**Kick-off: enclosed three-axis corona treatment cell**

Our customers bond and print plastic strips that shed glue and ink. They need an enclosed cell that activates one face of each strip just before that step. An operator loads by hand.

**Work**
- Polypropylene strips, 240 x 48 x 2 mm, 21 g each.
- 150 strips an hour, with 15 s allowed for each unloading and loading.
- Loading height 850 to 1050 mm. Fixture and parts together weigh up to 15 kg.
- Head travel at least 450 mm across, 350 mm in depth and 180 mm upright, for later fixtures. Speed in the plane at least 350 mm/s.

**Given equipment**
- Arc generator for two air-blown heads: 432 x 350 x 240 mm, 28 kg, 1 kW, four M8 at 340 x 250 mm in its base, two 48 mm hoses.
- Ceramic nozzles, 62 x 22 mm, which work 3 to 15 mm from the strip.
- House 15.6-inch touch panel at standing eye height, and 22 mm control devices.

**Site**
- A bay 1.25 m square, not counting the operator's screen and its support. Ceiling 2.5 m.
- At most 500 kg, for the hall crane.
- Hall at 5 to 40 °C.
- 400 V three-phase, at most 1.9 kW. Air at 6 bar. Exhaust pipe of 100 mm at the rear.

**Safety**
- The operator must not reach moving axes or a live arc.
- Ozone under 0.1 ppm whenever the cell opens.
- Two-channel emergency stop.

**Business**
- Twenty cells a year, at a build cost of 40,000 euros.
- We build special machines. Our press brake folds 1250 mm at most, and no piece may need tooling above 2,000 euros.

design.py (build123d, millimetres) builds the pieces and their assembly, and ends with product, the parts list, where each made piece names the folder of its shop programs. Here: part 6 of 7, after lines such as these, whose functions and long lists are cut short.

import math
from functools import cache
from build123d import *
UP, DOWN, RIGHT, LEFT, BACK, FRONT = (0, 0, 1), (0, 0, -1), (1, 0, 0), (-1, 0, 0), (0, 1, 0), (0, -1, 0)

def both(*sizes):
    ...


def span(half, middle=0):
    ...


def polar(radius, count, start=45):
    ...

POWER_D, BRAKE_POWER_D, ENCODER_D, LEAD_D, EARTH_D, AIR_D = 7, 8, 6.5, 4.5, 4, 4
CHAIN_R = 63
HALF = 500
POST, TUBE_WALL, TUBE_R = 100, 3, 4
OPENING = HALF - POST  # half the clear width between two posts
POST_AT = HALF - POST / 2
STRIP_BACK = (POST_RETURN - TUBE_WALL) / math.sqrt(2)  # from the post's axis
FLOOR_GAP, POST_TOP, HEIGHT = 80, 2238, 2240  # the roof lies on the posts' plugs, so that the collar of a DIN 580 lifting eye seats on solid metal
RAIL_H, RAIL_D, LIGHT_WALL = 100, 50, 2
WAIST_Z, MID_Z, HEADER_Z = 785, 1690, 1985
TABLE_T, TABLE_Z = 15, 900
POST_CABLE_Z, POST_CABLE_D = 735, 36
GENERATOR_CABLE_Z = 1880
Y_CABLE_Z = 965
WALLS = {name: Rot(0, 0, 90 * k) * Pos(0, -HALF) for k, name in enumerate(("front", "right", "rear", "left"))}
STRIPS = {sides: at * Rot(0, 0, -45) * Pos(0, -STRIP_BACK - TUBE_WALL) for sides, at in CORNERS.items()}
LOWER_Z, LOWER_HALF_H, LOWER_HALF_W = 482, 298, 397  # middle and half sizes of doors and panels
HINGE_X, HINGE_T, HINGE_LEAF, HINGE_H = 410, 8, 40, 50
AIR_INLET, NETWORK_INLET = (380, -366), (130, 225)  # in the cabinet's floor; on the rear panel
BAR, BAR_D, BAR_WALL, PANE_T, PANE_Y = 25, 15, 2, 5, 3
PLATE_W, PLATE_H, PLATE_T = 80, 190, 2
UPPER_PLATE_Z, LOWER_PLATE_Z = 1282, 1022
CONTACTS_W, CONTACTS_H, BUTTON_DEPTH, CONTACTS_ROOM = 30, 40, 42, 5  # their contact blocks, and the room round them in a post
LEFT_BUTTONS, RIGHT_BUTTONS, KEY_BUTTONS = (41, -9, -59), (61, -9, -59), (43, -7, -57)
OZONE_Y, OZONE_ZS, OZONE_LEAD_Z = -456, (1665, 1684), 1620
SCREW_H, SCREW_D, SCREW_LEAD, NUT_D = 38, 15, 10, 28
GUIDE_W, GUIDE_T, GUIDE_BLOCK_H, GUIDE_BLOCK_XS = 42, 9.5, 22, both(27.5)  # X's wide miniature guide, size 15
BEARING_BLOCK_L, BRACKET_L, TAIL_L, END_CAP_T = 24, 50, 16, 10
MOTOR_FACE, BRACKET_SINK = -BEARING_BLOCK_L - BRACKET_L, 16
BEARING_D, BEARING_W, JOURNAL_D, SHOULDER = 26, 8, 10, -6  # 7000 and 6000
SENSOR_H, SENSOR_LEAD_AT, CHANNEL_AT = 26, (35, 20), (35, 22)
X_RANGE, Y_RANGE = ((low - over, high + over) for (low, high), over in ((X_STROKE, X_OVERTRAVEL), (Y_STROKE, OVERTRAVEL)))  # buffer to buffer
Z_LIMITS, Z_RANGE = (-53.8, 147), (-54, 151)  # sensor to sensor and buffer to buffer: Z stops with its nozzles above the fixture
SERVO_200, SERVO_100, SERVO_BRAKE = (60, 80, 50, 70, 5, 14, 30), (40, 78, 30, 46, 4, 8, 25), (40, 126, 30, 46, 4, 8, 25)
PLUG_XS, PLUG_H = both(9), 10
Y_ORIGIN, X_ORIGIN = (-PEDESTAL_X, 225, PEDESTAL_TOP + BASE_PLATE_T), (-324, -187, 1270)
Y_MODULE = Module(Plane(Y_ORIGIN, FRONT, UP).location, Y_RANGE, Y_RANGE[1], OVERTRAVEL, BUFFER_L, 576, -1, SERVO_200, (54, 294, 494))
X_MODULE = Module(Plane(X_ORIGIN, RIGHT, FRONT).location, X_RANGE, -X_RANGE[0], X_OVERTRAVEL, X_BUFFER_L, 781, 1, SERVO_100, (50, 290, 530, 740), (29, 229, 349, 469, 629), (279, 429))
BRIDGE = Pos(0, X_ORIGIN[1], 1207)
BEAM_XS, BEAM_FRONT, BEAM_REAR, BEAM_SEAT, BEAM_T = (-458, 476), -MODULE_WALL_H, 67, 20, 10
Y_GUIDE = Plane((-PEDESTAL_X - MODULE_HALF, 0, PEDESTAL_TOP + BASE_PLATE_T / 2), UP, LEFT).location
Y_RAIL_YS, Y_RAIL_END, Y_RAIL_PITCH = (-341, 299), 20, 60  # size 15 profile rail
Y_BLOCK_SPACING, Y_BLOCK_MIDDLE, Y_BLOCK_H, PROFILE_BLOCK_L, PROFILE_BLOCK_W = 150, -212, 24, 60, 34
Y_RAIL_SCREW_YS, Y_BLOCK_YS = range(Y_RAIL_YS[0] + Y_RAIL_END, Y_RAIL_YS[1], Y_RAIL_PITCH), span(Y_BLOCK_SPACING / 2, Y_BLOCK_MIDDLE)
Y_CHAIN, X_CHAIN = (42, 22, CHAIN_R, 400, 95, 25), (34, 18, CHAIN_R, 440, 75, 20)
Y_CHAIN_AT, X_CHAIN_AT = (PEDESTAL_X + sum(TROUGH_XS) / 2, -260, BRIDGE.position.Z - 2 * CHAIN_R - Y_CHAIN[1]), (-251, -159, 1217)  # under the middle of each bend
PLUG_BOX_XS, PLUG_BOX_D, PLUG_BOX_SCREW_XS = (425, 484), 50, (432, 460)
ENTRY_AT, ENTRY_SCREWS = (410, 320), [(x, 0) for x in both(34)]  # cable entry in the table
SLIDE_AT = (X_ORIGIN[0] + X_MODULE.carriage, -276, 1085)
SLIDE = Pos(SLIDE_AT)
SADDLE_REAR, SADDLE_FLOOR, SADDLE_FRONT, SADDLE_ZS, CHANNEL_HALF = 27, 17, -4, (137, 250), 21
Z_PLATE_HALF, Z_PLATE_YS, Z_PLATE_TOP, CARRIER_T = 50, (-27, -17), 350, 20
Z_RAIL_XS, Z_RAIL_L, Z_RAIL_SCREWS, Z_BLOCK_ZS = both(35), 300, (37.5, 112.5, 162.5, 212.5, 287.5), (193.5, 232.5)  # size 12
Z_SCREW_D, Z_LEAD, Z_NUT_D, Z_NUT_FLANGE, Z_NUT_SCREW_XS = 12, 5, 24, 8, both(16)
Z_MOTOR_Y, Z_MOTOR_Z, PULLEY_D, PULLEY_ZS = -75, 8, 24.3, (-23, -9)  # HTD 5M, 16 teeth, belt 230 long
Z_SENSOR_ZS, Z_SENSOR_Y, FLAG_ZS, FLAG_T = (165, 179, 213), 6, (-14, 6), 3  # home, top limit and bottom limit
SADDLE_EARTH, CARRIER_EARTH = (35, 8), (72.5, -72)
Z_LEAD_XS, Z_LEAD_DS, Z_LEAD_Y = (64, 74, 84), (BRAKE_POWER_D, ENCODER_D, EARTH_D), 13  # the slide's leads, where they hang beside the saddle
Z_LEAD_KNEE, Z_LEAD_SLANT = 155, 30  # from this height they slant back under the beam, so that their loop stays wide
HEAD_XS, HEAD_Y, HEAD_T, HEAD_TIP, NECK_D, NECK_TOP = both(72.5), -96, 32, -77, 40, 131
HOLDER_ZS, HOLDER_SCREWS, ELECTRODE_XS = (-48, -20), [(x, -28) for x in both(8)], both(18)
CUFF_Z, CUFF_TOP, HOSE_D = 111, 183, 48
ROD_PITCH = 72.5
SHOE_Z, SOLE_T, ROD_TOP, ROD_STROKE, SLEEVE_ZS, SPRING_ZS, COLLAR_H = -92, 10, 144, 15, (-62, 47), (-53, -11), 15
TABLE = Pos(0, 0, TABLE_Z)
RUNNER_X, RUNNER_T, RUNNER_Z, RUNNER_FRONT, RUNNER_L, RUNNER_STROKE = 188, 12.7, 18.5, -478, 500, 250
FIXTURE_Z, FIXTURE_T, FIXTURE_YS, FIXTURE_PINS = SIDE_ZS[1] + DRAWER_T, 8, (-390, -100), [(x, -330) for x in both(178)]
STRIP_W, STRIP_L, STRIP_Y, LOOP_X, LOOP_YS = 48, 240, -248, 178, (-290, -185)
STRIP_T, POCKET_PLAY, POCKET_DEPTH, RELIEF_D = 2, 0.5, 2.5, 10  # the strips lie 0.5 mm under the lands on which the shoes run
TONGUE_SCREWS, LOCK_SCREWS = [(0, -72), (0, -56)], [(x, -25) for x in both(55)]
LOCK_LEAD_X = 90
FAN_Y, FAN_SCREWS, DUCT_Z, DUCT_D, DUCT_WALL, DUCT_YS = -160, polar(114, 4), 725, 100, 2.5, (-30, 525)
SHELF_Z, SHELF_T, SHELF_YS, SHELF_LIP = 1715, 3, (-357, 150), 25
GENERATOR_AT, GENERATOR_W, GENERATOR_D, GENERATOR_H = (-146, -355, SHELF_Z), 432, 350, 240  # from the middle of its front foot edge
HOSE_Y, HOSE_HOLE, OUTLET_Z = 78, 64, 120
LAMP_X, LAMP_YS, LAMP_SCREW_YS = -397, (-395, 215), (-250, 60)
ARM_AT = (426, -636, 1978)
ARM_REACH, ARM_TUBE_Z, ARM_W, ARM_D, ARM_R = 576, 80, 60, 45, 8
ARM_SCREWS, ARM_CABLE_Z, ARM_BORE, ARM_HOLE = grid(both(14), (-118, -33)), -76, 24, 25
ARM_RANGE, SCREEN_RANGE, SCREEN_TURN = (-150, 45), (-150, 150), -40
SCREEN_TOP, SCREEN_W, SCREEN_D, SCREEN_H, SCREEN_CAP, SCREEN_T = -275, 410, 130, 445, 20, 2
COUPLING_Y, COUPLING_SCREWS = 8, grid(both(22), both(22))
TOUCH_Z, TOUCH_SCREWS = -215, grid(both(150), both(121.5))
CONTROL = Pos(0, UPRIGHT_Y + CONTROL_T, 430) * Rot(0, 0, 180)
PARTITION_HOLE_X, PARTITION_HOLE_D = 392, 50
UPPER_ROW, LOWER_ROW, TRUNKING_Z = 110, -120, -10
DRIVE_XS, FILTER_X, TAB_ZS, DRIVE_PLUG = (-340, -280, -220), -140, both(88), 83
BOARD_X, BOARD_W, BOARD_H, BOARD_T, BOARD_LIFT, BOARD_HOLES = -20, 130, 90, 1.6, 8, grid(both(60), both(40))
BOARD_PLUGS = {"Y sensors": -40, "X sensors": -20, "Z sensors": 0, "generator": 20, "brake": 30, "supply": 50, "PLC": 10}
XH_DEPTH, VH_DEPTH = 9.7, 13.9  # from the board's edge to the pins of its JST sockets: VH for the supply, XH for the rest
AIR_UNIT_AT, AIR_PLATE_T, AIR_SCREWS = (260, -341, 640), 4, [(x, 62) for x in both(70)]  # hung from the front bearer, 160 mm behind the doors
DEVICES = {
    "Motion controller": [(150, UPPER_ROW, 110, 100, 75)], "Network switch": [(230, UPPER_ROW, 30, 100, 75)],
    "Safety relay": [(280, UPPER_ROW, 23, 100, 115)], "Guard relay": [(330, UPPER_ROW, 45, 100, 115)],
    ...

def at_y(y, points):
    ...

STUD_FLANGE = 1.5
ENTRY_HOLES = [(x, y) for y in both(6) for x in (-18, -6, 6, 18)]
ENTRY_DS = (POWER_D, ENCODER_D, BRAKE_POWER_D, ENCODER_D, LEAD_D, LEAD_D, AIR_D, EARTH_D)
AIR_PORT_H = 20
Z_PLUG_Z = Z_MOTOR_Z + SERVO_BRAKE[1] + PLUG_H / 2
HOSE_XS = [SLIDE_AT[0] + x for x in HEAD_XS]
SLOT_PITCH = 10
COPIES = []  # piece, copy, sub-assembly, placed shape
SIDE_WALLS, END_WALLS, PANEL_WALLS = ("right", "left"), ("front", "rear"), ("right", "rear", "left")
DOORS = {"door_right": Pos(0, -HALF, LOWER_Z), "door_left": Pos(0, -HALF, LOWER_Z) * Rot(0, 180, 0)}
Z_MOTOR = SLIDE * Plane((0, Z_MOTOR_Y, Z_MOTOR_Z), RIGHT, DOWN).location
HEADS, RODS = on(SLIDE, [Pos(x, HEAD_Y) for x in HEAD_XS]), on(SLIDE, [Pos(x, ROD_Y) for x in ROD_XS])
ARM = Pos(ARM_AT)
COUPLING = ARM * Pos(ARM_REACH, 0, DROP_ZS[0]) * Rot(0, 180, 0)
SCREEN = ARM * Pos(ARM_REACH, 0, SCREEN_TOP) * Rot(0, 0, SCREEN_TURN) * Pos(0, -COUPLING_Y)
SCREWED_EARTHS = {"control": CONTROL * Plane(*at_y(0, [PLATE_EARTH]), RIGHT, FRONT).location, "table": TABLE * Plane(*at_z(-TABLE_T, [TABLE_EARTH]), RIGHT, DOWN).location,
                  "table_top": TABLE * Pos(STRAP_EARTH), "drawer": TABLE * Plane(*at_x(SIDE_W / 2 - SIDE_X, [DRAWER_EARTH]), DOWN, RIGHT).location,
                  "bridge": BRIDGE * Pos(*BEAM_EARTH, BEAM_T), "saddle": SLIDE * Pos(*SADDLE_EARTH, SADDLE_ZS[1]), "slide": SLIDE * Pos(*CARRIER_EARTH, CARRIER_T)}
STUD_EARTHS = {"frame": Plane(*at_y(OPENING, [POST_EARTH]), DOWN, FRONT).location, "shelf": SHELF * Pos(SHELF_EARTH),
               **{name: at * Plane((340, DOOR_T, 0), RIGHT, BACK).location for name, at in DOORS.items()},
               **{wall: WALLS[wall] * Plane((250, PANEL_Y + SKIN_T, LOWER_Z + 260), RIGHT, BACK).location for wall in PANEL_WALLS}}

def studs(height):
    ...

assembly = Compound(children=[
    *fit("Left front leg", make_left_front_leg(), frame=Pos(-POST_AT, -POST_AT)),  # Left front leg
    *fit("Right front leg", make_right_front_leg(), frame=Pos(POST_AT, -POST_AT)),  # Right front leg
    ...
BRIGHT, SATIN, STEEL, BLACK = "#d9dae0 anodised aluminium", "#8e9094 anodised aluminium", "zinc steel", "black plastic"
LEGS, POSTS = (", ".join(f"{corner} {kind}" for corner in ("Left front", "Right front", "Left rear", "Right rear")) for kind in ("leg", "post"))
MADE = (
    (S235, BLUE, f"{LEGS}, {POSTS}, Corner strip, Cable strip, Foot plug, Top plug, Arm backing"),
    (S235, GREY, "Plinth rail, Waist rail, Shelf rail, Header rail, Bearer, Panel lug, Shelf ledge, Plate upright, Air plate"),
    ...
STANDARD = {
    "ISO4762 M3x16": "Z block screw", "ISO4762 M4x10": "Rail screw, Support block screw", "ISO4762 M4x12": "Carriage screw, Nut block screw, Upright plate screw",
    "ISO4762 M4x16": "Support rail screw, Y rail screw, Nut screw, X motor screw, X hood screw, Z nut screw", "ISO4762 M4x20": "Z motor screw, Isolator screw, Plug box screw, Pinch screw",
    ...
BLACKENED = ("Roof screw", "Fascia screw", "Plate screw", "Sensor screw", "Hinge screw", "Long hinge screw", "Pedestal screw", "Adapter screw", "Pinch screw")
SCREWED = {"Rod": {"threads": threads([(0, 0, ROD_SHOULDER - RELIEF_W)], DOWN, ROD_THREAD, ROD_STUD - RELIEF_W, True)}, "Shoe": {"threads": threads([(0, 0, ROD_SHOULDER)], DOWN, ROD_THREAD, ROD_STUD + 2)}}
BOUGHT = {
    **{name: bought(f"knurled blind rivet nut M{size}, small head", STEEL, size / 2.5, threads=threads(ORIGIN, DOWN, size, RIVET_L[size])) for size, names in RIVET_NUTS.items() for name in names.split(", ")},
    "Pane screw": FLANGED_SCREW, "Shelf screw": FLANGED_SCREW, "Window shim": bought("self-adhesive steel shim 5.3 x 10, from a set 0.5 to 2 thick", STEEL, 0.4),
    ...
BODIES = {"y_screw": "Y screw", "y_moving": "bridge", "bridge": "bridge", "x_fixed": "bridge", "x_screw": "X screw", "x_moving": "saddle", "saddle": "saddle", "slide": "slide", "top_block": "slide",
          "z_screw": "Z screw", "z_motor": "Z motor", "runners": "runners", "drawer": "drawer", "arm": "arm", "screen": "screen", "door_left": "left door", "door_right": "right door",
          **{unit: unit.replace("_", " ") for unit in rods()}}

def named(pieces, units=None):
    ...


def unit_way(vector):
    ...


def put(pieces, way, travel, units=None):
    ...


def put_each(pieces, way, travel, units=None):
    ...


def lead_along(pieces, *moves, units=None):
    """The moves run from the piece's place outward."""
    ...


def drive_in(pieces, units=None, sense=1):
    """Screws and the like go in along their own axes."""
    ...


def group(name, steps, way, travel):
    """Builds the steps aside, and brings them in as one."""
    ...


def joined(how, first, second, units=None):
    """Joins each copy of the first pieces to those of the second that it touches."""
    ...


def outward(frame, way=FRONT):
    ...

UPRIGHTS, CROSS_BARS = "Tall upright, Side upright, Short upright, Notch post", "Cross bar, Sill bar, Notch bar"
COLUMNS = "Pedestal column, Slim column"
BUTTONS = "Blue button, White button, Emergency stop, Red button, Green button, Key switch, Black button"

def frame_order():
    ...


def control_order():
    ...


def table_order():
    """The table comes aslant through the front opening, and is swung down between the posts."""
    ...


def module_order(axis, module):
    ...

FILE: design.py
def slide_order():
    heads = put("Head shell", UP, 10) + drive_in("Head insert") + group("electrodes", put("Electrode holder, Arc nozzle", UP, 10) + put("Electrode", DOWN, 45), DOWN, 35)
    heads += drive_in("Holder screw") + put("Cuff", UP, 25)
    hold_downs = put("Rod bar", UP, 10) + put("Rod clamp", FRONT, 10) + drive_in("Clamp screw") + put("Rod sleeve", DOWN, 55) + drive_in("Pinch screw") + put("Rod spring", DOWN, 55)
    hold_downs += group("rods", put("Rod", UP, 10) + put("Shoe", DOWN, 15), DOWN, 210) + put("Rod collar", UP, 100) + drive_in("Collar screw")
    saddle = put("Saddle", UP, 10) + put("Nut block", FRONT, 25) + drive_in("Nut block screw") + put("Z rail, Z block", FRONT, 15) + drive_in("Z block screw")
    saddle += put("Z sensor", RIGHT, 10) + drive_in("Z sensor screw") + put("Lead clamp", RIGHT, 10) + drive_in("Lead clamp screw")
    steps = group("saddle", saddle, FRONT, 15) + drive_in("Saddle screw") + put("Z ball screw, Z ball nut", UP, 280) + drive_in("Z nut screw")
    steps += put("Upright plate", FRONT, 15) + drive_in("Upright plate screw", "slide") + put("Sensor flag", RIGHT, 10) + drive_in("Flag screw")
    steps += group("top block", put("Top block", UP, 10) + put("Z bottom buffer", DOWN, 10), UP, 85) + drive_in("Upright plate screw", "top_block") + put("Z top inner ring, Z top outer ring", UP, 65)
    steps += group("head carrier", put("Head carrier", UP, 10) + put("Z buffer", UP, 10), DOWN, 60) + drive_in("Carrier screw") + put("Z bearing shim", DOWN, 40)
    steps += [{"put": list(rings), "from": list(DOWN), "travel": 40} for rings in zip(named("Z thrust inner ring"), named("Z thrust outer ring"))]
    steps += put("Z lock nut", DOWN, 40) + put("Bearing retainer", DOWN, 40) + drive_in("Retainer screw")
    steps += put("Sleeve pillar", UP, 12) + drive_in("Earth lug, Earth screw", "slide") + drive_in("Earth lug, Earth screw", "saddle")
    steps += group("Z motor", put("Z stator, Z rotor", UP, 10) + put("Motor pulley", DOWN, 20) + drive_in("Pulley screw", "z_motor"), UP, 170) + put("Motor nut plate", DOWN, 25) + drive_in("Z motor screw")
    steps += [{"put": named("Belt"), "in_place": "wound"}] + put("Screw pulley", DOWN, 30)  # with the motor slid back, the belt is looped round its pulley and the bare screw
    steps += drive_in("Pulley screw", "z_screw") + put("Belt guard", DOWN, 40) + drive_in("Guard screw")
    steps += put("Motor sleeve", UP, 130) + put("Sleeve grommet", UP, 20) + put("Sleeve cap", UP, 10) + drive_in("Cap screw")
    steps += group("heads", heads, FRONT, 40) + drive_in("Head screw") + [{"group": "hold-downs", "steps": hold_downs}]
    return steps + lead_along("@hold-downs", (0, -20, 0), (0, 0, 40), (0, -200, 0)) + drive_in("Rod bar screw")


def gantry_order():
    steps = []
    for flange, stem, _ in joined("weld", "Pedestal flange", COLUMNS):
        steps += group(f"{flange} weldment", [{"put": [name], "from": list(UP), "travel": 15} for name in (flange, stem)], UP, 20)
    steps += put_each("Pedestal screw", UP, 30) + put("Pedestal block", UP, 30) + put("Base plate, Chain tray", UP, 20) + put("Guide beam", UP, 40) + drive_in("Column screw") + put("Support rail, Support block", UP, 20) + drive_in("Support rail screw")
    steps += put("Floating bracket", UP, 20) + drive_in("Support block screw") + put("Cable entry", UP, 20) + drive_in("Entry screw") + put("Y chain, Y chain bend", UP, 120) + drive_in("Short chain screw")
    steps += group("Y module", module_order("Y", Y_MODULE), UP, 30) + drive_in("Y base screw") + put("Adapter plate", UP, 15) + drive_in("Adapter screw")
    steps += put("Y rail", LEFT, 20) + drive_in("Y rail screw") + [{"put": [name], "from": list(BACK), "travel": Y_RAIL_YS[1] - y + PROFILE_BLOCK_L} for name, y in zip(named("Y guide block"), Y_BLOCK_YS)]
    steps += put("Guide cheek", LEFT, 30) + drive_in("Y block screw, Cheek screw")
    steps += group("spacer", put("Spacer plate", UP, 10) + put("Beam dowel", UP, 30), UP, 15)
    steps += group("beam", put("Bridge beam", UP, 10) + put("Beam web", UP, 15) + drive_in("Web screw") + drive_in("Earth lug, Earth screw", "bridge"), UP, 20)
    steps += drive_in("Seat screw, Tray screw, Long float screw, Float screw, Sunk chain screw") + put("Float nut", DOWN, 15) + put("Plug box", BACK, 20) + lead_along("Plug box screw", (0, 70, 0), (0, 0, 100))
    steps += group("X module", module_order("X", X_MODULE), UP, 100) + drive_in("X base screw") + put("X chain, X chain bend", UP, 105) + drive_in("Long chain screw")
    return steps + slide_order() + put("Chain bracket", UP, 60) + drive_in("Chain bracket screw, Chain end screw")


def drawer_order():
    steps = put("Runner support", UP, 20) + drive_in("Runner support screw") + put("Outer runner, Middle runner, Inner runner", UP, 40) + drive_in("Outer runner screw")
    steps += put("Drawer side", UP, 40) + drive_in("Inner runner screw") + drive_in("Earth lug, Earth screw", "drawer")
    steps += group("drawer plate", put("Drawer plate", UP, 10) + put("Key pin, Fixture pin", UP, 10) + put("Lock tongue", DOWN, 10) + drive_in("Tongue screw"), UP, 20)
    steps += drive_in("Drawer screw") + put("Guard lock, Lock cover", BACK, 30) + drive_in("Lock screw")
    steps += group("drawer front", put("Drawer front", UP, 10) + put("Drawer pane", FRONT, 10) + put("Drawer handle", FRONT, 10) + drive_in("Handle screw"), FRONT, 30) + drive_in("Drawer front screw")
    return steps + group("fixture", put("Fixture", UP, 10) + put("Loop handle", UP, 10) + drive_in("Loop screw"), UP, 25) + put("Strip", UP, 10)


def window_order(wall):
    out = outward(WALLS[wall])
    steps = put_each("Cross bar, Tall upright, Side upright, Short upright, Sill bar, Notch post, Notch bar", out, 60, wall)
    return group(f"{wall} window", steps + drive_in("Pane nut", wall) + drive_in("Window shim", wall, -1), out, 60) + [
        {"put": step["put"], "path": [unit_way(Vector(step["from"]) * 2 * BAR), unit_way(out * 60)]} for step in drive_in("Window screw", wall)]


def button_order(unit, plate):
    steps = put(plate, FRONT, 10) + put("Legend, Stop legend", FRONT, 10, unit)
    steps += put(f"{BUTTONS}, Key", FRONT, 20, unit) + put("Button nut", BACK, 20, unit) + put("Contact block", BACK, 10, unit)
    return group(plate.lower(), steps, FRONT, 50)


def arm_order():
    front = outward(SCREEN)
    housing = put("Screen shell", UP, 10) + put("Screen top", UP, 10) + put("Screen bottom", DOWN, 10) + put("Hinge pin", -front, 10) + drive_in("Screen door nut")
    steps = put("Wall joint, Wall elbow", FRONT, 20) + drive_in("Wall joint screw") + put("Arm tube", RIGHT, 45) + put("Arm elbow", RIGHT, 45) + put("Drop tube", DOWN, 45)
    steps += put("Coupling ring, Coupling base", DOWN, 45) + drive_in("Tube screw") + group("screen housing", housing, DOWN, 20) + lead_along("Coupling screw", (0, 0, -200), front * -200)
    steps += put("Touch panel, Touch glass", front, 55) + drive_in("Touch screw")
    return steps + [{"group": "screen door", "steps": put("Screen door", UP, 10) + put("Hinge socket", -front, 10)}, *lead_along("@screen door", (0, 0, 12), front * -40)] + drive_in("Screen door screw")

def cladding_order():
    steps = [step for wall, at in WALLS.items() for step in put("Front pane, Rear pane, Side pane, Top pane", outward(at), 60, wall)] + drive_in("Pane screw")
    steps += put("Door catch", DOWN, 20) + lead_along("Catch screw", (0, 0, -50), (0, -80, 0))
    for unit in DOORS:
        steps += group(BODIES[unit], put("Door", UP, 10, unit) + drive_in("Earth stud, Door nut", unit) + put("Door pull", FRONT, 25, unit) + drive_in("Stud lug, Stud nut", unit), FRONT, 30)
    steps += put("Hinge door leaf, Hinge post leaf", FRONT, 20) + drive_in("Hinge screw, Long hinge screw")
    for wall in PANEL_WALLS:
        inlets = drive_in("Network inlet") + put("Inlet nut", FRONT, 25, wall) if wall == "rear" else []
        steps += group(f"{wall} panel", put("Side panel, Rear panel", UP, 10, wall) + drive_in("Earth stud, Stud lug, Stud nut", wall) + inlets, outward(WALLS[wall]), 50)
    steps += drive_in("Panel screw") + put("Isolator", BACK, 20) + drive_in("Isolator screw")
    for wall in (*SIDE_WALLS, *END_WALLS):
        steps += group(f"{wall} fascia", put("Side fascia, Front fascia, Rear fascia", UP, 10, wall) + drive_in("Roof nut", wall), outward(WALLS[wall]), 60)
    return steps + drive_in("Fascia foot screw, Fascia screw") + put("Roof", UP, 20) + drive_in("Roof screw")


def order():
    steps = frame_order() + control_order() + table_order()
    steps += lead_along("Exhaust fan", (0, 0, -120), (0, -600, 0)) + drive_in("Fan screw") + put("Exhaust duct", BACK, 60)
    steps += drawer_order() + gantry_order() + [step for wall in WALLS for step in window_order(wall)] + put("Ozone switch", RIGHT, 30) + drive_in("Ozone switch screw")
    steps += group("shelf", put("Shelf", UP, 10) + drive_in("Earth stud, Stud lug, Stud nut", "shelf"), UP, 560)
    steps += drive_in("Shelf screw, Hose grommet") + lead_along("Lamp", (0, 0, -30), (100, 0, 0), (0, -800, 0)) + drive_in("Lamp screw")
    steps += put("Generator case, Generator panel, Fan guard, Air filter, Blower, Transformer", UP, 540) + lead_along("Generator screw", (0, 0, -60), (0, -600, 0))
    steps += button_order("left_plate", "Left button plate") + button_order("stop_plate", "Stop plate") + button_order("key_plate", "Key plate") + put("Blank cover", FRONT, 10)
    return steps + drive_in("Plate screw") + cladding_order() + arm_order()


def joins():
    # MIG welds on steel, TIG on aluminium; the rails' ends are welded all round, and the window frames' mitres are dressed flush for the panes
    welds = joined("weld", "Corner strip, Cable strip, Foot plug, Top plug, Arm backing, Plinth rail, Waist rail, Shelf rail, Header rail, Panel lug", f"{LEGS}, {POSTS}") + joined("weld", POSTS, LEGS)
    welds += joined("weld", "Foot plug, Top plug", "Corner strip, Cable strip")
    welds += joined("weld", "Bearer", "Waist rail") + joined("weld", "Cabinet floor", "Plinth rail") + joined("weld", "Shelf ledge", "Shelf rail")
    welds += joined("weld", "Plate upright", "Waist rail, Cabinet floor") + joined("weld", "Air plate", "Bearer")
    welds += [pair for unit in STUD_EARTHS for pair in joined("weld", "Earth stud", "Left rear leg, Shelf, Door, Side panel, Rear panel", unit)]  # by capacitor discharge
    welds += joined("weld", UPRIGHTS, CROSS_BARS) + joined("weld", COLUMNS, "Pedestal flange")
    welds += joined("weld", "Screen top, Screen bottom, Hinge pin", "Screen shell") + joined("weld", "Hinge socket", "Screen door")
    rivets = joined("crimp", "Small post nut, Post nut", f"{LEGS}, {POSTS}") + joined("crimp", "Table nut, Catch nut", "Waist rail, Bearer") + joined("crimp", "Pane nut", f"{UPRIGHTS}, {CROSS_BARS}")
    rivets += joined("crimp", "Upright nut", "Plate upright") + joined("crimp", "Header nut", "Header rail")
    presses = joined("press", "Door nut", "Door") + joined("press", "Standoff, Earth nut, Device nut", "Control plate") + joined("press", "Screen door nut", "Screen shell")
    presses += joined("press", "Head insert", "Head shell")  # melted in
    presses += joined("press", "Cuff", "Head shell") + joined("press", "Key pin, Fixture pin", "Drawer plate") + joined("press", "Block dowel", "Bearing block")
    presses += [pair for wall in WALLS for pair in joined("press", "Roof nut", "Front fascia, Rear fascia, Side fascia", wall)]
    presses += joined("press", "Carriage dowel", "Carriage") + joined("press", "Beam dowel", "Spacer plate") + joined("press", "Tail inner ring", "Y ball screw, X ball screw") + joined("press", "Z top inner ring", "Z ball screw")
    clamps = [[f"{axis} coupling-1", f"{axis} {shaft}-1", "clamp"] for axis in "XY" for shaft in ("ball screw", "rotor")]
    clamps += joined("clamp", "Rod clamp", "Rod sleeve") + joined("clamp", "Electrode holder", "Electrode")
    others = joined("snap", "Door pull", "Door") + joined("snap", ", ".join(DEVICES), "Device rail") + joined("snap", "Post grommet", "Corner strip, Cable strip") + [[named("Post grommet")[-1], "Right rear leg-1", "snap"]]
    others += joined("snap", "Lead grommet", POSTS) + joined("snap", "Table grommet", "Table") + joined("snap", "Partition grommet", "Control plate") + joined("snap", "Hose grommet", "Shelf")
    others += joined("snap", "Contact block", BUTTONS) + joined("glue", "Window shim", UPRIGHTS) + joined("glue", "Motor end buffer, Tail buffer, X motor end buffer, X tail buffer", "Bearing block, Tail block")
    others += joined("glue", "Z buffer, Z bottom buffer", "Head carrier, Top block") + joined("glue", "Exhaust duct", "Exhaust fan") + joined("glue", "Touch glass", "Touch panel")
    return welds + rivets + presses + clamps + others + joined("rests", "Strip", "Fixture") + joined("rests", "Fixture", "Drawer plate")


def place(frame, point=(0, 0, 0)):
    return unit_way((frame * Pos(point)).position)


def joint(name, kind, base, moves, at, axis, limits=None, **more):
    return {"name": name, "type": kind, "on": base, "moves": moves, "at": at, "axis": unit_way(axis), **({"range": list(limits)} if limits else {}), **more}


def stop(name, at, *between):
    return {"joint": name, "at": at, "between": list(between)}


def thrust(torque, lead):
    """Newtons from a ball screw of 90% efficiency."""
    return round(0.9 * 2 * math.pi * torque * 1000 / lead)


WORK_GAP = 5


def treatment():
    """Two passes from the rear forward. In each, the heads run along the middle of two strips, and the sprung shoes ride on the lands between the strips."""
    top = TABLE_Z + FIXTURE_Z + FIXTURE_T - SLIDE_AT[2]
    z, (front, rear) = top - POCKET_DEPTH + STRIP_T + WORK_GAP - HEAD_TIP, span(STRIP_L / 2, STRIP_Y - SLIDE_AT[1] - HEAD_Y)
    shoes = lambda lift: {f"hold-down {k + 1}": lift for k in range(len(RODS))}
    touch = top - SHOE_Z
    one_pass = lambda x: [{"move": {"X": x - SLIDE_AT[0], "Y": rear}, "seconds": 0.6}, {"move": {"Z": touch}, "seconds": 0.2}, {"move": {"Z": z, **shoes(touch - z)}, "seconds": 0.1},
                          {"move": {"Y": front}, "seconds": 0.8, "steady": True}, {"move": {"Z": touch, **shoes(0)}, "seconds": 0.1}, {"move": {"Z": 0}, "seconds": 0.2}]
    return [step for x in both(ROD_PITCH / 2) for step in one_pass(x)]


# ================================================================ the two hoses, and the cables
POWER, SIGNAL, SENSOR, AIR, EARTH, LOW_VOLTS = "#303030 rubber", "#4a4a4a rubber", "black rubber", "#3a7bd5 plastic", "#9fbf2a rubber", "#24408f rubber"
NEUTRAL, SAFETY = "#6aa6e0 rubber", "yellow rubber"
BEND_RADIUS = 4  # diameters


def run(body, *corners, radius=0):
    """radius: of the bends at these corners, where the cable flexes."""
    return [(body, Vector(corner), radius) for corner in corners]


def cable(d, finish, way):
    """A cable along the corners (body, point, radius) of its way, each corner rounded."""
    way = way[:1] + [b for a, b in zip(way, way[1:]) if (a[1] - b[1]).length > 0.01]
    heads = [(b[1] - a[1]).normalized() for a, b in zip(way, way[1:])]
    through = [(*way[0][:2], heads[0])]
    for k, (body, point, radius) in enumerate(way[1:-1]):
        before, after = heads[k], heads[k + 1]
        cut = max(radius, BEND_RADIUS * d) * math.tan(math.radians(before.get_angle(after)) / 2)
        if k + 2 < len(way) - 1:
            cut = min(cut, (way[k + 2][1] - point).length / 2)
        cut = min(cut, (point - through[-1][1]).length, (way[k + 2][1] - point).length)
        through += [(body, point - before * cut, before), (body, point + after * cut, after)]
    through.append((*way[-1][:2], heads[-1]))
    through = [a for a, b in zip(through, through[1:]) if (a[1] - b[1]).length > 0.5] + through[-1:]
    return {"d": d, "finish": finish, "through": [[body, [round(v, 2) for v in point], unit_way(head)] for body, point, head in through]}


def terminal(name, copy=0):
    """Where a unit on the control plate faces the trunking: x of its middle, z of that face."""
    if name in DEVICES:
        x, z, width, height, depth = DEVICES[name][copy]
        return -x, CONTROL.position.Z + z + math.copysign(height / 2, TRUNKING_Z - z)
    x, half = {"Servo drive": (DRIVE_XS[copy], DRIVE_PLUG), "Mains filter": (FILTER_X, 75), "Interface board": (BOARD_X, BOARD_H / 2 - 2)}[name]
    return -x, CONTROL.position.Z + UPPER_ROW - half


def lane(k):
    return CONTROL.position.Y + 15 + 5.5 * k


def landing(start_x, k, name, slot=0, copy=0):
    """Along lane k of the trunking from start_x, and through a slot onto a unit."""
    (x, z), middle = terminal(name, copy), CONTROL.position.Z + TRUNKING_Z
    x += -BOARD_PLUGS[slot] if slot in BOARD_PLUGS else slot * SLOT_PITCH
    z += VH_DEPTH - XH_DEPTH if slot == "supply" else 0
    level = middle - math.copysign(2 + x / SLOT_PITCH % 3 * 5.5, z - middle)
    return run("frame", (start_x, lane(k), level), (x, lane(k), level), (x, lane(k), z))


def link(d, finish, k, source, target):
    """From unit to unit, each given as (name, slot, copy)."""
    first, last = landing(0, k, *source)[-1][1], landing(0, k, *target)[-1][1]
    level = CONTROL.position.Z + TRUNKING_Z
    return cable(d, finish, run("frame", first, (first.X, first.Y, level), (last.X, last.Y, level), last))


def from_side(x, z, k, *target):
    """Down the cabinet's side, and into the end of the trunking."""
    return run("frame", (x, lane(k), z)) + landing(x, k, *target)


def in_partition(side, core, depth):
    """Where one of nineteen cores lies, so far behind a grommet of the control plate."""
    across, up = [*polar(16, 12), *polar(8, 6), (0, 0)][core]
    return Vector(side * PARTITION_HOLE_X + across, CONTROL.position.Y + depth, POST_CABLE_Z + up)


def from_front(side, core, k, *target):
    """From behind the doors, through the control plate."""
    before = in_partition(side, core, -80)
    return run("frame", before) + from_side(before.X, before.Z, k, *target)


def to_air_unit(side, core):
    """From behind the control plate to the purge regulator."""
    x, y, z = AIR_UNIT_AT[0] - 80, AIR_INLET[1], AIR_UNIT_AT[2] - 5 * side
    before = in_partition(side, core, -80)
    past_fan = [(x - 40, y + 70, z), (x - 40, y, z)] if side > 0 else [(before.X, y, z)]
    return run("frame", in_partition(side, core, 70), before, *past_fan, (x, y, z))


def mouth(sx, sy, core, z, depth):
    """Where one of nine cores lies, so deep behind the hole at the height z in a post's corner strip."""
    across, up = [*polar(11, 8), (0, 0)][core]
    return (STRIPS[sx, sy] * Pos(across, depth, z + up)).position


def out_of_post(sx, sy, core, k, *target):
    out = mouth(sx, sy, core, POST_CABLE_Z, -25)
    return run("frame", out) + (from_side(out.X, out.Z, k, *target) if sy > 0 else from_front(sx, core, k, *target))


def down_post(sx, sy, core, z, k, *target):
    """From the height z inside a post, and out of the hole under the table."""
    turn = mouth(sx, sy, core, POST_CABLE_Z, 26)
    return run("frame", (turn.X, turn.Y, z), turn) + out_of_post(sx, sy, core, k, *target)


def into_post(core, z, k, *target):
    """From before a hole in the left rear post."""
    before = mouth(-1, 1, core, z, -35)
    return run("frame", before) + down_post(-1, 1, core, before.Z, k, *target)


def on_module(module, body, *corners):
    return run(body, *[(module.place * Pos(corner)).position for corner in corners])


def sensor_leads(module, body):
    """The short leads from each sensor to the next, and the start of the common one toward the motor."""
    y, z = module.side * SENSOR_LEAD_AT[0], SENSOR_LEAD_AT[1]
    links = [cable(3, SENSOR, on_module(module, body, (a + 12, y, z), (b - 12, y, z))) for a, b in zip(module.sensors, module.sensors[1:])]
    return links, on_module(module, body, (module.sensors[0] - 12, y, z))


def y_axis_cables():
    y, z = Y_ORIGIN[1] - MOTOR_FACE + SERVO_200[1] + PLUG_H / 2, Y_CABLE_Z
    links, sensors = sensor_leads(Y_MODULE, "frame")

    def falling(way):
        return run("frame", way[0][1] + Vector(0, 0, 50)) + way

    plugs = [run("frame", (Y_ORIGIN[0] + dx, y, Y_ORIGIN[2] + SCREW_H - 10), (Y_ORIGIN[0] + dx, y, z + 120)) for dx in PLUG_XS]
    sensors += run("frame", (sensors[0][1].X, y - 45, sensors[0][1].Z), (sensors[0][1].X, y - 45, z + 120))
    purge = on_module(Y_MODULE, "frame", (0, *CHANNEL_AT), (MOTOR_FACE - 40, *CHANNEL_AT), (MOTOR_FACE - 40, CHANNEL_AT[0], -25))
    air = falling(into_post(3, z, 4, "Motion controller"))[:5] + to_air_unit(-1, 15)
    return links + [
        cable(POWER_D, POWER, plugs[0] + falling(into_post(0, z, 2, "Servo drive", 0, 0))),
        cable(ENCODER_D, SIGNAL, plugs[1] + falling(into_post(7, z, 4, "Servo drive", 1, 0))),
        cable(3, SENSOR, sensors + falling(into_post(8, z, 0, "Interface board", "Y sensors"))),
        cable(AIR_D, AIR, purge + air),
    ]


def chain_run(chain, at, turn, across, fixed, moving, tail, layer=0):
    """Through an energy chain, from tail beyond its fixed end to its moving end; layer lies toward the inside of the bend."""
    width, height, radius, lower, upper, pitch = chain
    frame, middle, corner = Pos(at) * Rot(0, 0, turn), radius + height / 2, (radius - layer) / math.cos(math.pi / 8)
    bend = [(-corner * math.sin(a), middle - corner * math.cos(a)) for a in (math.pi * (k + 0.5) / 4 for k in range(4))]
    return run(fixed, (frame * Pos(tail, across, height / 2 + layer)).position) + run(moving, *[(frame * Pos(x, across, z)).position for x, z in bend], radius=radius - layer)


def bridge_cables():
    """From the cabinet through the Y chain to the junction box on the bridge, the thick ones in the outer layer."""
    box_y = BRIDGE.position.Y + BEAM_REAR
    leads = ((POWER, 2, "Servo drive", 0, 1), (SIGNAL, 4, "Servo drive", 1, 1), (POWER, 3, "Servo drive", 0, 2), (SIGNAL, 5, "Servo drive", 1, 2),
             (SENSOR, 0, "Interface board", "X sensors"), (SENSOR, 0, "Interface board", "Z sensors"), (AIR,), (EARTH, 3, "Terminal row", 1))
    cables = []
    for d, (finish, *target), (dx, dy) in zip(ENTRY_DS, leads, ENTRY_HOLES):
        x, y, across = ENTRY_AT[0] + dx, ENTRY_AT[1] + dy, dx * 0.75
        cabinet = run("frame", (x, y, POST_CABLE_Z - 70)) + from_side(x, POST_CABLE_Z - 140, *target) if target else to_air_unit(1, 14)
        chain = chain_run(Y_CHAIN, Y_CHAIN_AT, 90, -across, "frame", "bridge", y - Y_CHAIN_AT[1], 4.5 if dy > 0 else -2.8)
        way = cabinet[::-1] + run("frame", (x, y, TABLE_Z - 100), (x, y, TABLE_Z + 30), (Y_CHAIN_AT[0] + across, y, TABLE_Z + 120)) + chain
        cables.append(cable(d, finish, way + run("bridge", (Y_CHAIN_AT[0] + across, box_y, chain[-1][1].Z))))
    return cables


def x_axis_cables():
    tray, box_x, box_y = BRIDGE.position.Z + BEAM_T, PLUG_BOX_XS[0], BRIDGE.position.Y + BEAM_REAR
    end = MOTOR_FACE - SERVO_100[1] - PLUG_H / 2
    links, sensors = sensor_leads(X_MODULE, "bridge")
    starts = [on_module(X_MODULE, "bridge", (end, dy, SCREW_H - 10)) for dy in PLUG_XS] + [sensors + on_module(X_MODULE, "bridge", (end, SENSOR_LEAD_AT[0], SENSOR_LEAD_AT[1]))]
    cables = []
    for k, (d, finish) in enumerate(((POWER_D, POWER), (ENCODER_D, SIGNAL), (3, SENSOR))):
        (x, _, z), y = starts[k][-1][1], box_y - 17 + 7 * k
        cables.append(cable(d, finish, starts[k] + run("bridge", (x, y, z), (x + 70, y, tray + 4), (box_x - 110, y, tray + 4), (box_x - 40, y + 40, tray + 4), (box_x, y + 40, tray + 4))))
    fitting = (X_MODULE.place * Pos(X_MODULE.length + END_CAP_T + 10, 0, AIR_PORT_H - 14)).position
    return links + cables + [cable(AIR_D, AIR, run("bridge", fitting, (fitting.X, box_y + 25, fitting.Z), (fitting.X, box_y + 25, tray + 20)))]


def lug_way(at):
    """The tip of an earth lug, a point ahead of it, and one clear of its seat."""
    return [(at * Pos(0, y, z)).position for y, z in ((20, 3), (45, 3), (45, 45))]


def on_slide(body, *corners, radius=0):
    return run(body, *[Vector(SLIDE_AT) + Vector(corner) for corner in corners], radius=radius)


def hanging_loop(x, top, y):
    """From the height top beside the saddle, through the lead clamp, to y on the slide; it gives the slide its stroke."""
    rear, bottom = 55, -50
    radius, upright = (rear - y) / 2, Z_LEAD_KNEE - (rear - Z_LEAD_Y) / math.tan(math.radians(Z_LEAD_SLANT))
    return on_slide("saddle", (x, Z_LEAD_Y, top), (x, Z_LEAD_Y, Z_LEAD_KNEE), (x, rear, upright)) + on_slide("saddle", (x, rear, bottom), radius=radius) + on_slide("slide", (x, y, bottom), radius=radius)


def z_axis_cables():
    """From the junction box through the X chain, and over the X module to the saddle."""
    box_x, box_y, cables = PLUG_BOX_XS[0], BRIDGE.position.Y + BEAM_REAR, []
    low, top, sensors = X_CHAIN_AT[2] + X_CHAIN[1] / 2 + 6, SADDLE_ZS[1] - X_CHAIN[1] / 2, Z_PLATE_HALF + 3
    upper_run = X_CHAIN_AT[2] + X_CHAIN[1] / 2 + 2 * CHAIN_R
    to_plug = lambda x, y, plug: hanging_loop(x, top, y) + on_slide("slide", (x, y, Z_PLUG_Z), (plug, y, Z_PLUG_Z), (plug, Z_MOTOR_Y + 10, Z_PLUG_Z))
    tip, ahead, clear = lug_way(SCREWED_EARTHS["saddle"])
    leads = ((EARTH_D, EARTH, -11, run("saddle", ahead, tip)),
             (LEAD_D, SENSOR, -5.5, on_slide("saddle", (sensors, 0, top), (sensors, 0, Z_SENSOR_ZS[-1] + 6))),
             (BRAKE_POWER_D, POWER, 1.5, to_plug(Z_LEAD_XS[0], -41, PLUG_XS[1])), (ENCODER_D, SIGNAL, 9.5, to_plug(Z_LEAD_XS[1], -33, PLUG_XS[0])))
    for k, (d, finish, across, end) in enumerate(leads):
        y, start = X_CHAIN_AT[1] + across, box_y + 5 + 8 * k
        way = run("bridge", (box_x, start, low), (box_x - 40, start, low), (box_x - 110, y, low)) + chain_run(X_CHAIN, X_CHAIN_AT, 0, across, "bridge", "saddle", box_x - 170 - X_CHAIN_AT[0])
        cables.append(cable(d, finish, way + run("saddle", (end[0][1].X, y, upper_run)) + end))
    steps = zip(Z_SENSOR_ZS, Z_SENSOR_ZS[1:])
    return cables + [cable(3, SENSOR, on_slide("saddle", (sensors, -4, a + 6), (sensors, -4, b - 6))) for a, b in steps]


def bonding_straps():
    """Fine-stranded 4 mm2 wires past each slide and runner, which are no protective conductors."""
    beam, saddle, carrier, drawer, table = (lug_way(SCREWED_EARTHS[unit]) for unit in ("bridge", "saddle", "slide", "drawer", "table_top"))
    x, top = Z_LEAD_XS[2], saddle[0].Z - SLIDE_AT[2]
    to_slide = run("saddle", *saddle[:2]) + on_slide("saddle", (x, 60, top)) + hanging_loop(x, top, -22) + on_slide("slide", (CARRIER_EARTH[0], -22, CARRIER_T + 3)) + run("slide", carrier[0])
    turn = drawer[1].Y + 30  # the strap lies under the drawer in a loop that rolls at half its speed, like the middle runners
    to_drawer = run("frame", *table[:2]) + run("runners", (table[0].X, turn, table[0].Z + 3), (drawer[0].X, turn, drawer[0].Z)) + run("drawer", drawer[0])
    return [cable(EARTH_D, EARTH, way) for way in (run("bridge", beam[0], (beam[0].X, BRIDGE.position.Y + BEAM_REAR, beam[0].Z)), to_slide, to_drawer)]


def operator_cables():
    cables = []
    posts = {-1: [(UPPER_PLATE_Z + z, "Safety relay" if z == LEFT_BUTTONS[0] else "Motion controller") for z in LEFT_BUTTONS],
             1: [(UPPER_PLATE_Z + z, "Safety relay" if z == RIGHT_BUTTONS[0] else "Motion controller") for z in RIGHT_BUTTONS] + [(LOWER_PLATE_Z + z, "Motion controller") for z in KEY_BUTTONS]}
    for sx, buttons in posts.items():
        for core, (z, unit) in enumerate(buttons):
            way = down_post(sx, -1, core, z, 2 + core % 4, unit, min(sx, 0) if unit == "Safety relay" else sx * (core % 3 + 3))
            cables.append(cable(3, SENSOR, run("frame", (sx * POST_AT, BUTTON_DEPTH - PLATE_T - HALF, z), (sx * POST_AT, BUTTON_DEPTH - HALF + 4, z)) + way))
    x, lock_y = 14 - OPENING, LOCK_SCREWS[0][1]
    ozone = run("frame", (x, OZONE_Y, OZONE_ZS[0] - 8), (x, OZONE_Y, OZONE_LEAD_Z), (x - 40, OZONE_Y, OZONE_LEAD_Z))
    lock = run("frame", (70, lock_y, TABLE_Z + 25), (LOCK_LEAD_X, lock_y, TABLE_Z + 25), (LOCK_LEAD_X, lock_y, WAIST_Z + 10), (OPENING - 40, lock_y, WAIST_Z + 10))
    cables += [cable(3, SENSOR, ozone + down_post(-1, -1, 4, OZONE_LEAD_Z, 6, "Motion controller", -2)),
               cable(LEAD_D, SAFETY, lock + from_front(1, 8, 7, "Guard relay", 2))]
    for core, side, finish, target in ((6, -3, SIGNAL, ("Network switch", 1)), (7, 3, LOW_VOLTS, ("Power supply", 2))):
        on_screen = [(SCREEN * Pos(corner)).position for corner in ((side, 50 - SCREEN_D / 2, TOUCH_Z + 60), (side, COUPLING_Y, TOUCH_Z + 60))]
        on_arm = [(ARM * Pos(x, side, ARM_TUBE_Z - 5 * (x > 0) + 2)).position for x in (ARM_REACH, 0)]
        on_post = [(ARM * Pos(corner)).position for corner in ((side, 0, -32), (side, 32, ARM_CABLE_Z), (side, -HALF - ARM_AT[1] + 20, ARM_CABLE_Z))]
        cables.append(cable(5, finish, run("screen", *on_screen) + run("arm", *on_arm) + run("frame", *on_post) + down_post(1, -1, core, ARM_AT[2] + ARM_CABLE_Z, core - 3, *target)))
    return cables


def generator_cables():
    rear, z, cables = GENERATOR_AT[1] + GENERATOR_D, GENERATOR_CABLE_Z, []
    for x, d, finish, core, target in ((-335, 8, SENSOR, 1, (5, "Load terminals", -6)), (-315, 4, SIGNAL, 2, (0, "Interface board", "generator")), (-300, 4, SAFETY, 6, (3, "Guard relay", -2))):
        cables.append(cable(d, finish, run("frame", (x, rear, z), (x, OPENING - 80, z)) + into_post(core, z, *target)))
    lamp_z = SHELF_Z - SHELF_T - 30
    cables.append(cable(3, LOW_VOLTS, run("frame", (LAMP_X, LAMP_YS[1], lamp_z), (LAMP_X, OPENING - 60, lamp_z), (LAMP_X + 20, OPENING - 60, z - 8)) + into_post(5, z, 1, "Power supply", -2)))
    # The spiral hoses are 830 mm long at rest and stretch to 950 mm at the far corner; the leads coil in them, and are drawn straight
    for x in HOSE_XS:
        head_y, top = SLIDE_AT[1] + HEAD_Y, SLIDE_AT[2] + CUFF_TOP
        hose = [("slide", head_y, top - 30, UP), ("slide", head_y, top + 40, UP), ("slide", -242, 1516, (0, 3, 1)), ("frame", 15, 1486, (0, 6, -1)), ("frame", HOSE_Y, 1560, UP), ("frame", HOSE_Y, SHELF_Z + 40, UP)]
        cables.append({"d": HOSE_D, "finish": "#1e9ab4 rubber", "through": [[body, [x, y, z], unit_way(Vector(way).normalized())] for body, y, z, way in hose]})
        inner = [("slide", head_y, SLIDE_AT[2] + HOLDER_ZS[1], UP), *hose[1:], ("frame", HOSE_Y - 45, SHELF_Z + OUTLET_Z, FRONT), ("frame", rear - 2, SHELF_Z + OUTLET_Z, FRONT)]
        cables += [{"d": 5, "finish": "red rubber", "through": [[body, [x + dx, y, z], unit_way(Vector(way).normalized())] for body, y, z, way in inner]} for dx in both(6)]
    return cables


def earth_wires():
    """Each from a lug of its own to the terminal row."""
    lugs, wires = {"control": SCREWED_EARTHS["control"], "table": SCREWED_EARTHS["table"], **studs(STUD_FLANGE)}, []
    for n, (unit, at) in enumerate(lugs.items()):
        (tip, ahead, clear), body = lug_way(at), BODIES.get(unit, "frame")
        target, side = (2 - n % 3, "Terminal row", n % 5 - 2), 1 if tip.X > 0 else -1
        x = side * (OPENING + 10)
        if unit == "control":
            way = landing(tip.X, *target)
        elif unit == "frame":
            way = from_side(ahead.X, ahead.Z, 2, *target[1:])
        elif unit == "shelf":
            way = run(body, (tip.X, OPENING - 80, GENERATOR_CABLE_Z)) + into_post(4, GENERATOR_CABLE_Z, *target)
        elif unit in DOORS:  # the wire sags, so that the door can open
            way = run(body, clear) + run("frame", (x, -330, CONTROL.position.Z + LOWER_ROW)) + from_front(side, 13, *target)
        elif tip.Y < CONTROL.position.Y:
            way = run(body, clear) + from_front(side, 14, *target)
        else:
            way = run(body, clear, (x, max(clear.Y - 120, lane(6)), clear.Z - 40)) + from_side(x, clear.Z - 100, *target)
        wires.append(cable(EARTH_D, EARTH, run(body, tip, ahead) + way))
    return wires


def mains_cables():
    cables = []
    cores = ((SENSOR, 3, "Main breaker", -2), ("brown rubber", 4, "Main breaker", 0), ("grey rubber", 5, "Main breaker", 2), (NEUTRAL, 1, "Terminal row", 2), (EARTH, 2, "Terminal row", 0))
    for core, (finish, *target) in zip((0, 2, 4, 6, 8), cores):
        turn = mouth(1, 1, core, POST_CABLE_Z, STRIP_BACK + TUBE_WALL)
        cables.append(cable(4, finish, run("frame", (turn.X, HALF, turn.Z), turn) + out_of_post(1, 1, core, *target)))
    fan_z, loads = DUCT_Z - 90, [*(("Servo drive", -1, k) for k in range(3)), ("Power supply", 0)]
    return cables + [
        link(5, SENSOR, 6, ("Main breaker", 1), ("Mains filter", 1)), link(5, SENSOR, 1, ("Mains filter", -1), ("Branch breakers", 1)), link(4, SENSOR, 2, ("Branch breakers", -1), ("Power supply", 0)),
        link(4, SENSOR, 0, ("Branch breakers", 2), ("Contactor", 1, 0)), link(4, SENSOR, 3, ("Branch breakers", 0), ("Contactor", 2, 0)), link(5, SENSOR, 4, ("Contactor", -1, 0), ("Contactor", -1, 1)),
        *[link(4, SENSOR, 1 + k, ("Contactor", 1, 1), ("Servo drive", -1, k)) for k in range(3)],
        # the generator's and the fan's cables have three cores, and end on the load terminals
        link(4, SENSOR, 5, ("Contactor", -2, 1), ("Load terminals", -5)), link(4, SENSOR, 6, ("Branch breakers", -2), ("Load terminals", -3)),
        cable(7, SENSOR, run("frame", (45, FAN_Y, fan_z), (OPENING - 10, FAN_Y, fan_z)) + from_front(1, 10, 4, "Load terminals", -4)),
        # neutral and earth, from the supply to the load terminals and on to each drive and the power supply
        link(4, NEUTRAL, 0, ("Terminal row", -2), ("Mains filter", 2)), link(4, NEUTRAL, 2, ("Mains filter", -2), ("Load terminals", 6)),
        link(EARTH_D, EARTH, 4, ("Terminal row", -1), ("Mains filter", 0)), link(EARTH_D, EARTH, 3, ("Terminal row", -2), ("Load terminals", 5)),
        *[link(3, NEUTRAL, 0, ("Load terminals", 4 - k), load) for k, load in enumerate(loads)],
        *[link(3, EARTH, 4, ("Load terminals", 1 - k), load) for k, load in enumerate(loads)],
    ]


def safety_cables():
    return [
        # emergency stop: both contactors' coils, their mirror contacts back, and the guard relay's supply
        *[link(3, LOW_VOLTS, 5, ("Safety relay", 1), ("Contactor", 0, k)) for k in range(2)],
        *[link(3, SAFETY, 2, ("Contactor", 0, k), ("Safety relay", 1)) for k in range(2)], link(3, SAFETY, 1, ("Safety relay", -1), ("Guard relay", 0)),
        # guard: safe torque off for each drive, and the Z brake's feed
        *[link(3, SAFETY, 5, ("Guard relay", 1), ("Servo drive", -1, k)) for k in range(3)],
        link(3, LOW_VOLTS, 0, ("Guard relay", -1), ("Interface board", "brake")), link(3, LOW_VOLTS, 6, ("Guard relay", -1), ("Servo drive", 1, 2)),
        # the PLC reads both relays, and drives the lock's solenoid by two cores of the lock's lead
        link(3, SIGNAL, 3, ("Safety relay", 0), ("Motion controller", -5)), link(3, SIGNAL, 4, ("Guard relay", 0), ("Motion controller", -4)),
        link(3, LOW_VOLTS, 7, ("Motion controller", -3), ("Guard relay", 2)),
    ]

def control_cables():
    plug_x, plc_x, top = -BOARD_X - BOARD_PLUGS["PLC"], terminal("Motion controller")[0], CONTROL.position.Z + UPPER_ROW + 50
    (air_x, air_y, air_z), fan_z, network = AIR_UNIT_AT, DUCT_Z - 80, (-NETWORK_INLET[0], LOWER_Z + NETWORK_INLET[1])
    supplied = (("Interface board", "supply"), ("Motion controller", 1), ("Network switch", 0), ("Safety relay", 0), ("Guard relay", 1), *(("Servo drive", 1, k) for k in range(3)))
    pressure_switch = [(air_x - 22, air_y - 26, air_z + rise) for rise in (46, 110)]
    return [
        cable(3, SENSOR, run("frame", (45, FAN_Y, fan_z), (OPENING - 20, FAN_Y, fan_z)) + from_front(1, 11, 7, "Motion controller", 4)),
        cable(8, AIR, run("frame", (*AIR_INLET, FLOOR_GAP + RAIL_H + 20), (*AIR_INLET, air_z), (air_x + 80, AIR_INLET[1], air_z))),
        cable(3, SENSOR, run("frame", *pressure_switch, (OPENING - 30, air_y - 26, air_z + 110)) + from_front(1, 12, 2, "Motion controller", 2)),
        cable(5, SIGNAL, run("frame", (network[0], HALF - 22, network[1]), (network[0], HALF - 70, network[1]), (network[0], HALF - 110, top + 50), (terminal("Network switch")[0], lane(2), top + 50), (terminal("Network switch")[0], lane(2), top))),
        *[link(3, SIGNAL, 7, ("Motion controller", k), ("Servo drive", 0, k)) for k in range(3)],
        *[link(3, LOW_VOLTS, k, ("Power supply", -1), target) for k, target in enumerate(supplied)],
        cable(5, SIGNAL, run("frame", *at_y(lane(0), [(plug_x, top - 5), (plug_x, top + 30), (plc_x, top + 30), (plc_x, top)]))),
        link(4, SIGNAL, 6, ("Network switch", 1), ("Motion controller", -2)),
    ]


# 400 V 3~ 25 A with neutral and earth: isolator, 4 mm2 cores, main breaker, mains filter, branch breakers. Neutral (through the filter) and earth go from the terminal row
#     to the load terminals, and from there to each drive, the power supply, the fan and the generator. The motors are earthed through their power cables.
# Earth wires: frame, control plate, table, shelf, doors and cabinet panels; a strap from the table to the drawer; and through the chains to bridge, saddle and head carrier.
# 230 V 10 A: the first pole of two contactors in series, three servo drives (5 A peak each), and a 0.5 mm2 power cable and an encoder cable to each motor.
#     Y's run down the left rear post; X's and Z's through the Y chain to the junction box, and Z's on through the X chain.
# 230 V 10 A: the contactors' second pole, the load terminals, and the generator (1000 W) by the left rear post; two 12 kV leads run inside each hose to the electrodes.
#     Its monitor cuts the arc within 200 ms if a head loses its air.
# 230 V 6 A: the exhaust fan (120 W), which runs on after a stop, and the power supply.
# 24 V 10 A, from the power supply: PLC 0.5 A, network switch and both safety relays 0.5 A, the drives' control supply 1.2 A, touch panel 0.9 A, lamp 0.4 A, guard lock 0.3 A, interface board 0.6 A.
# The interface board takes the nine axis sensors to the PLC. One of its relays starts the arc; the other releases the Z brake (0.3 A),
#     through a contact of the guard relay and two cores of the Z power cable.
# The buttons and the pressure, flow and ozone switches go to PLC inputs, and the PLC commands the drives by their bus leads.
# Loading: with the axes at rest, the arc out, 60 s of proven exhaust flow since, and the ozone switch clear, a PLC output frees the guard lock. The lock's two contacts open the guard relay,
#     which gives the drives safe torque off, closes the Z brake and opens the generator's interlock. Mains, encoders and the heads' blower stay on.
# Emergency stop: the safety relay opens the guard relay and drops both contactors, whose mirror contacts it watches; the upper blue button resets it.
#     Both relays report to PLC inputs.
# Air, 6 bar: inlet, air unit, and 4 mm tubes that purge the X and Y modules against ozone.
def cables():
    gantry = y_axis_cables() + bridge_cables() + x_axis_cables() + z_axis_cables() + bonding_straps()
    return gantry + operator_cables() + generator_cables() + earth_wires() + mains_cables() + safety_cables() + control_cables()


if __name__ == "__main__":
    product = {
        "name": "Enclosed three-axis corona treatment cell",
        "yearly": 20,
        "pieces": {
            **{name: {"folder": name.lower().replace(" ", "_"), "material": material, "finish": finish, **SCREWED.get(name, {})} for material, finish, names in MADE for name in names.split(", ")},
            **{name: {"bought": standard, "finish": "blackened steel" if name in BLACKENED else "brass" if "insert" in name else STEEL} for standard, names in STANDARD.items() for name in names.split(", ")},
            **BOUGHT,
        },
        "bodies": {body: [c[1] for c in COPIES if BODIES.get(c[2], "frame") == body] for body in dict.fromkeys(("frame", *BODIES.values()))},
        "joins": joins(),
        "joints": [
            joint("Y", "slide", "frame", "bridge", place(Y_GUIDE, (0, Y_BLOCK_MIDDLE, Y_BLOCK_H)), BACK, Y_RANGE),
            joint("X", "slide", "bridge", "saddle", place(X_MODULE.place, (X_MODULE.carriage, 0, GUIDE_BLOCK_H)), RIGHT, X_RANGE),
            joint("Z", "slide", "saddle", "slide", place(SLIDE, (0, SADDLE_FRONT, sum(Z_BLOCK_ZS) / 2)), UP, Z_RANGE),
            joint("Y screw", "hinge", "frame", "Y screw", place(Y_MODULE.place, (SHOULDER, 0, SCREW_H)), BACK),
            joint("X screw", "hinge", "bridge", "X screw", place(X_MODULE.place, (SHOULDER, 0, SCREW_H)), RIGHT),
            joint("Z screw", "hinge", "slide", "Z screw", place(SLIDE), UP),
            joint("Z motor", "hinge", "slide", "Z motor", place(Z_MOTOR), UP),
            # the round rods are also free to turn: a square shoe spans its land at any angle, and touches no strip
            *[joint(f"hold-down {k + 1}", "slide", "slide", f"rod {k + 1}", place(at, (0, 0, 20)), UP, (0, ROD_STROKE)) for k, at in enumerate(RODS)],
            # the slides' ball cages keep the middle members at half the drawer's travel; here each stage is a joint of its own
            joint("runners", "slide", "frame", "runners", place(TABLE, (0, RUNNER_FRONT + RUNNER_L / 2, RUNNER_Z)), FRONT, (0, RUNNER_STROKE)),
            joint("drawer", "slide", "runners", "drawer", place(TABLE, (0, RUNNER_FRONT + RUNNER_L / 2, RUNNER_Z)), FRONT, (0, RUNNER_STROKE)),
            # the screen's service door is screwed shut, and its hinge isn't listed
            joint("left door", "hinge", "frame", "left door", [-HINGE_X, -HALF - HINGE_T, LOWER_Z], DOWN, (0, 180)),
            joint("right door", "hinge", "frame", "right door", [HINGE_X, -HALF - HINGE_T, LOWER_Z], UP, (0, 180)),
            joint("arm", "hinge", "frame", "arm", place(ARM, (0, 0, 15)), UP, ARM_RANGE, holds_by=["Wall joint-1", "Wall elbow-1"]),
            joint("screen", "hinge", "arm", "screen", place(COUPLING, (0, 0, 15)), UP, SCREEN_RANGE, holds_by=["Coupling ring-1", "Coupling base-1"]),
        ],
        "stops": [
            stop("Y", Y_RANGE[0], "Carriage-1", "Tail buffer-1"), stop("Y", Y_RANGE[1], "Y ball nut-1", "Motor end buffer-1"),
            stop("X", X_RANGE[0], "X ball nut-1", "X motor end buffer-1"), stop("X", X_RANGE[1], "Carriage-2", "X tail buffer-1"),
            stop("Z", Z_RANGE[0], "Z bottom buffer-1", "Z ball nut-1"), stop("Z", Z_RANGE[1], "Z buffer-1", "Nut block-1"),
            *[stop(f"hold-down {k}", at, f"{piece}-{k}", f"Rod sleeve-{k}") for k in range(1, len(RODS) + 1) for at, piece in ((0, "Rod collar"), (ROD_STROKE, "Shoe"))],
            *[stop(name, at, *pair) for name, pair in (("runners", ("Middle runner-1", "Outer runner-1")), ("drawer", ("Inner runner-1", "Middle runner-1"))) for at in (0, RUNNER_STROKE)],
            stop("right door", 0, "Door-1", "Door catch-1"), stop("right door", 180, "Hinge door leaf-1", "Hinge post leaf-1"),
            stop("left door", 0, "Door-2", "Door catch-1"), stop("left door", 180, "Hinge door leaf-3", "Hinge post leaf-3"),
            *[stop("arm", at, "Wall elbow-1", "Wall joint-1") for at in ARM_RANGE], *[stop("screen", at, "Coupling base-1", "Coupling ring-1") for at in SCREEN_RANGE],
        ],
        "couples": [
            {"follows": "Y screw", "drive": "Y", "ratio": -360 / SCREW_LEAD, "between": ["Y ball screw-1", "Y ball nut-1"], "unit": True},
            {"follows": "X screw", "drive": "X", "ratio": -360 / SCREW_LEAD, "between": ["X ball screw-1", "X ball nut-1"], "unit": True},
            {"follows": "Z screw", "drive": "Z", "ratio": 360 / Z_LEAD, "between": ["Z ball screw-1", "Z ball nut-1"], "unit": True},
            {"follows": "Z motor", "drive": "Z screw", "between": ["Motor pulley-1", "Screw pulley-1"], "belt": "Belt-1"},
        ],
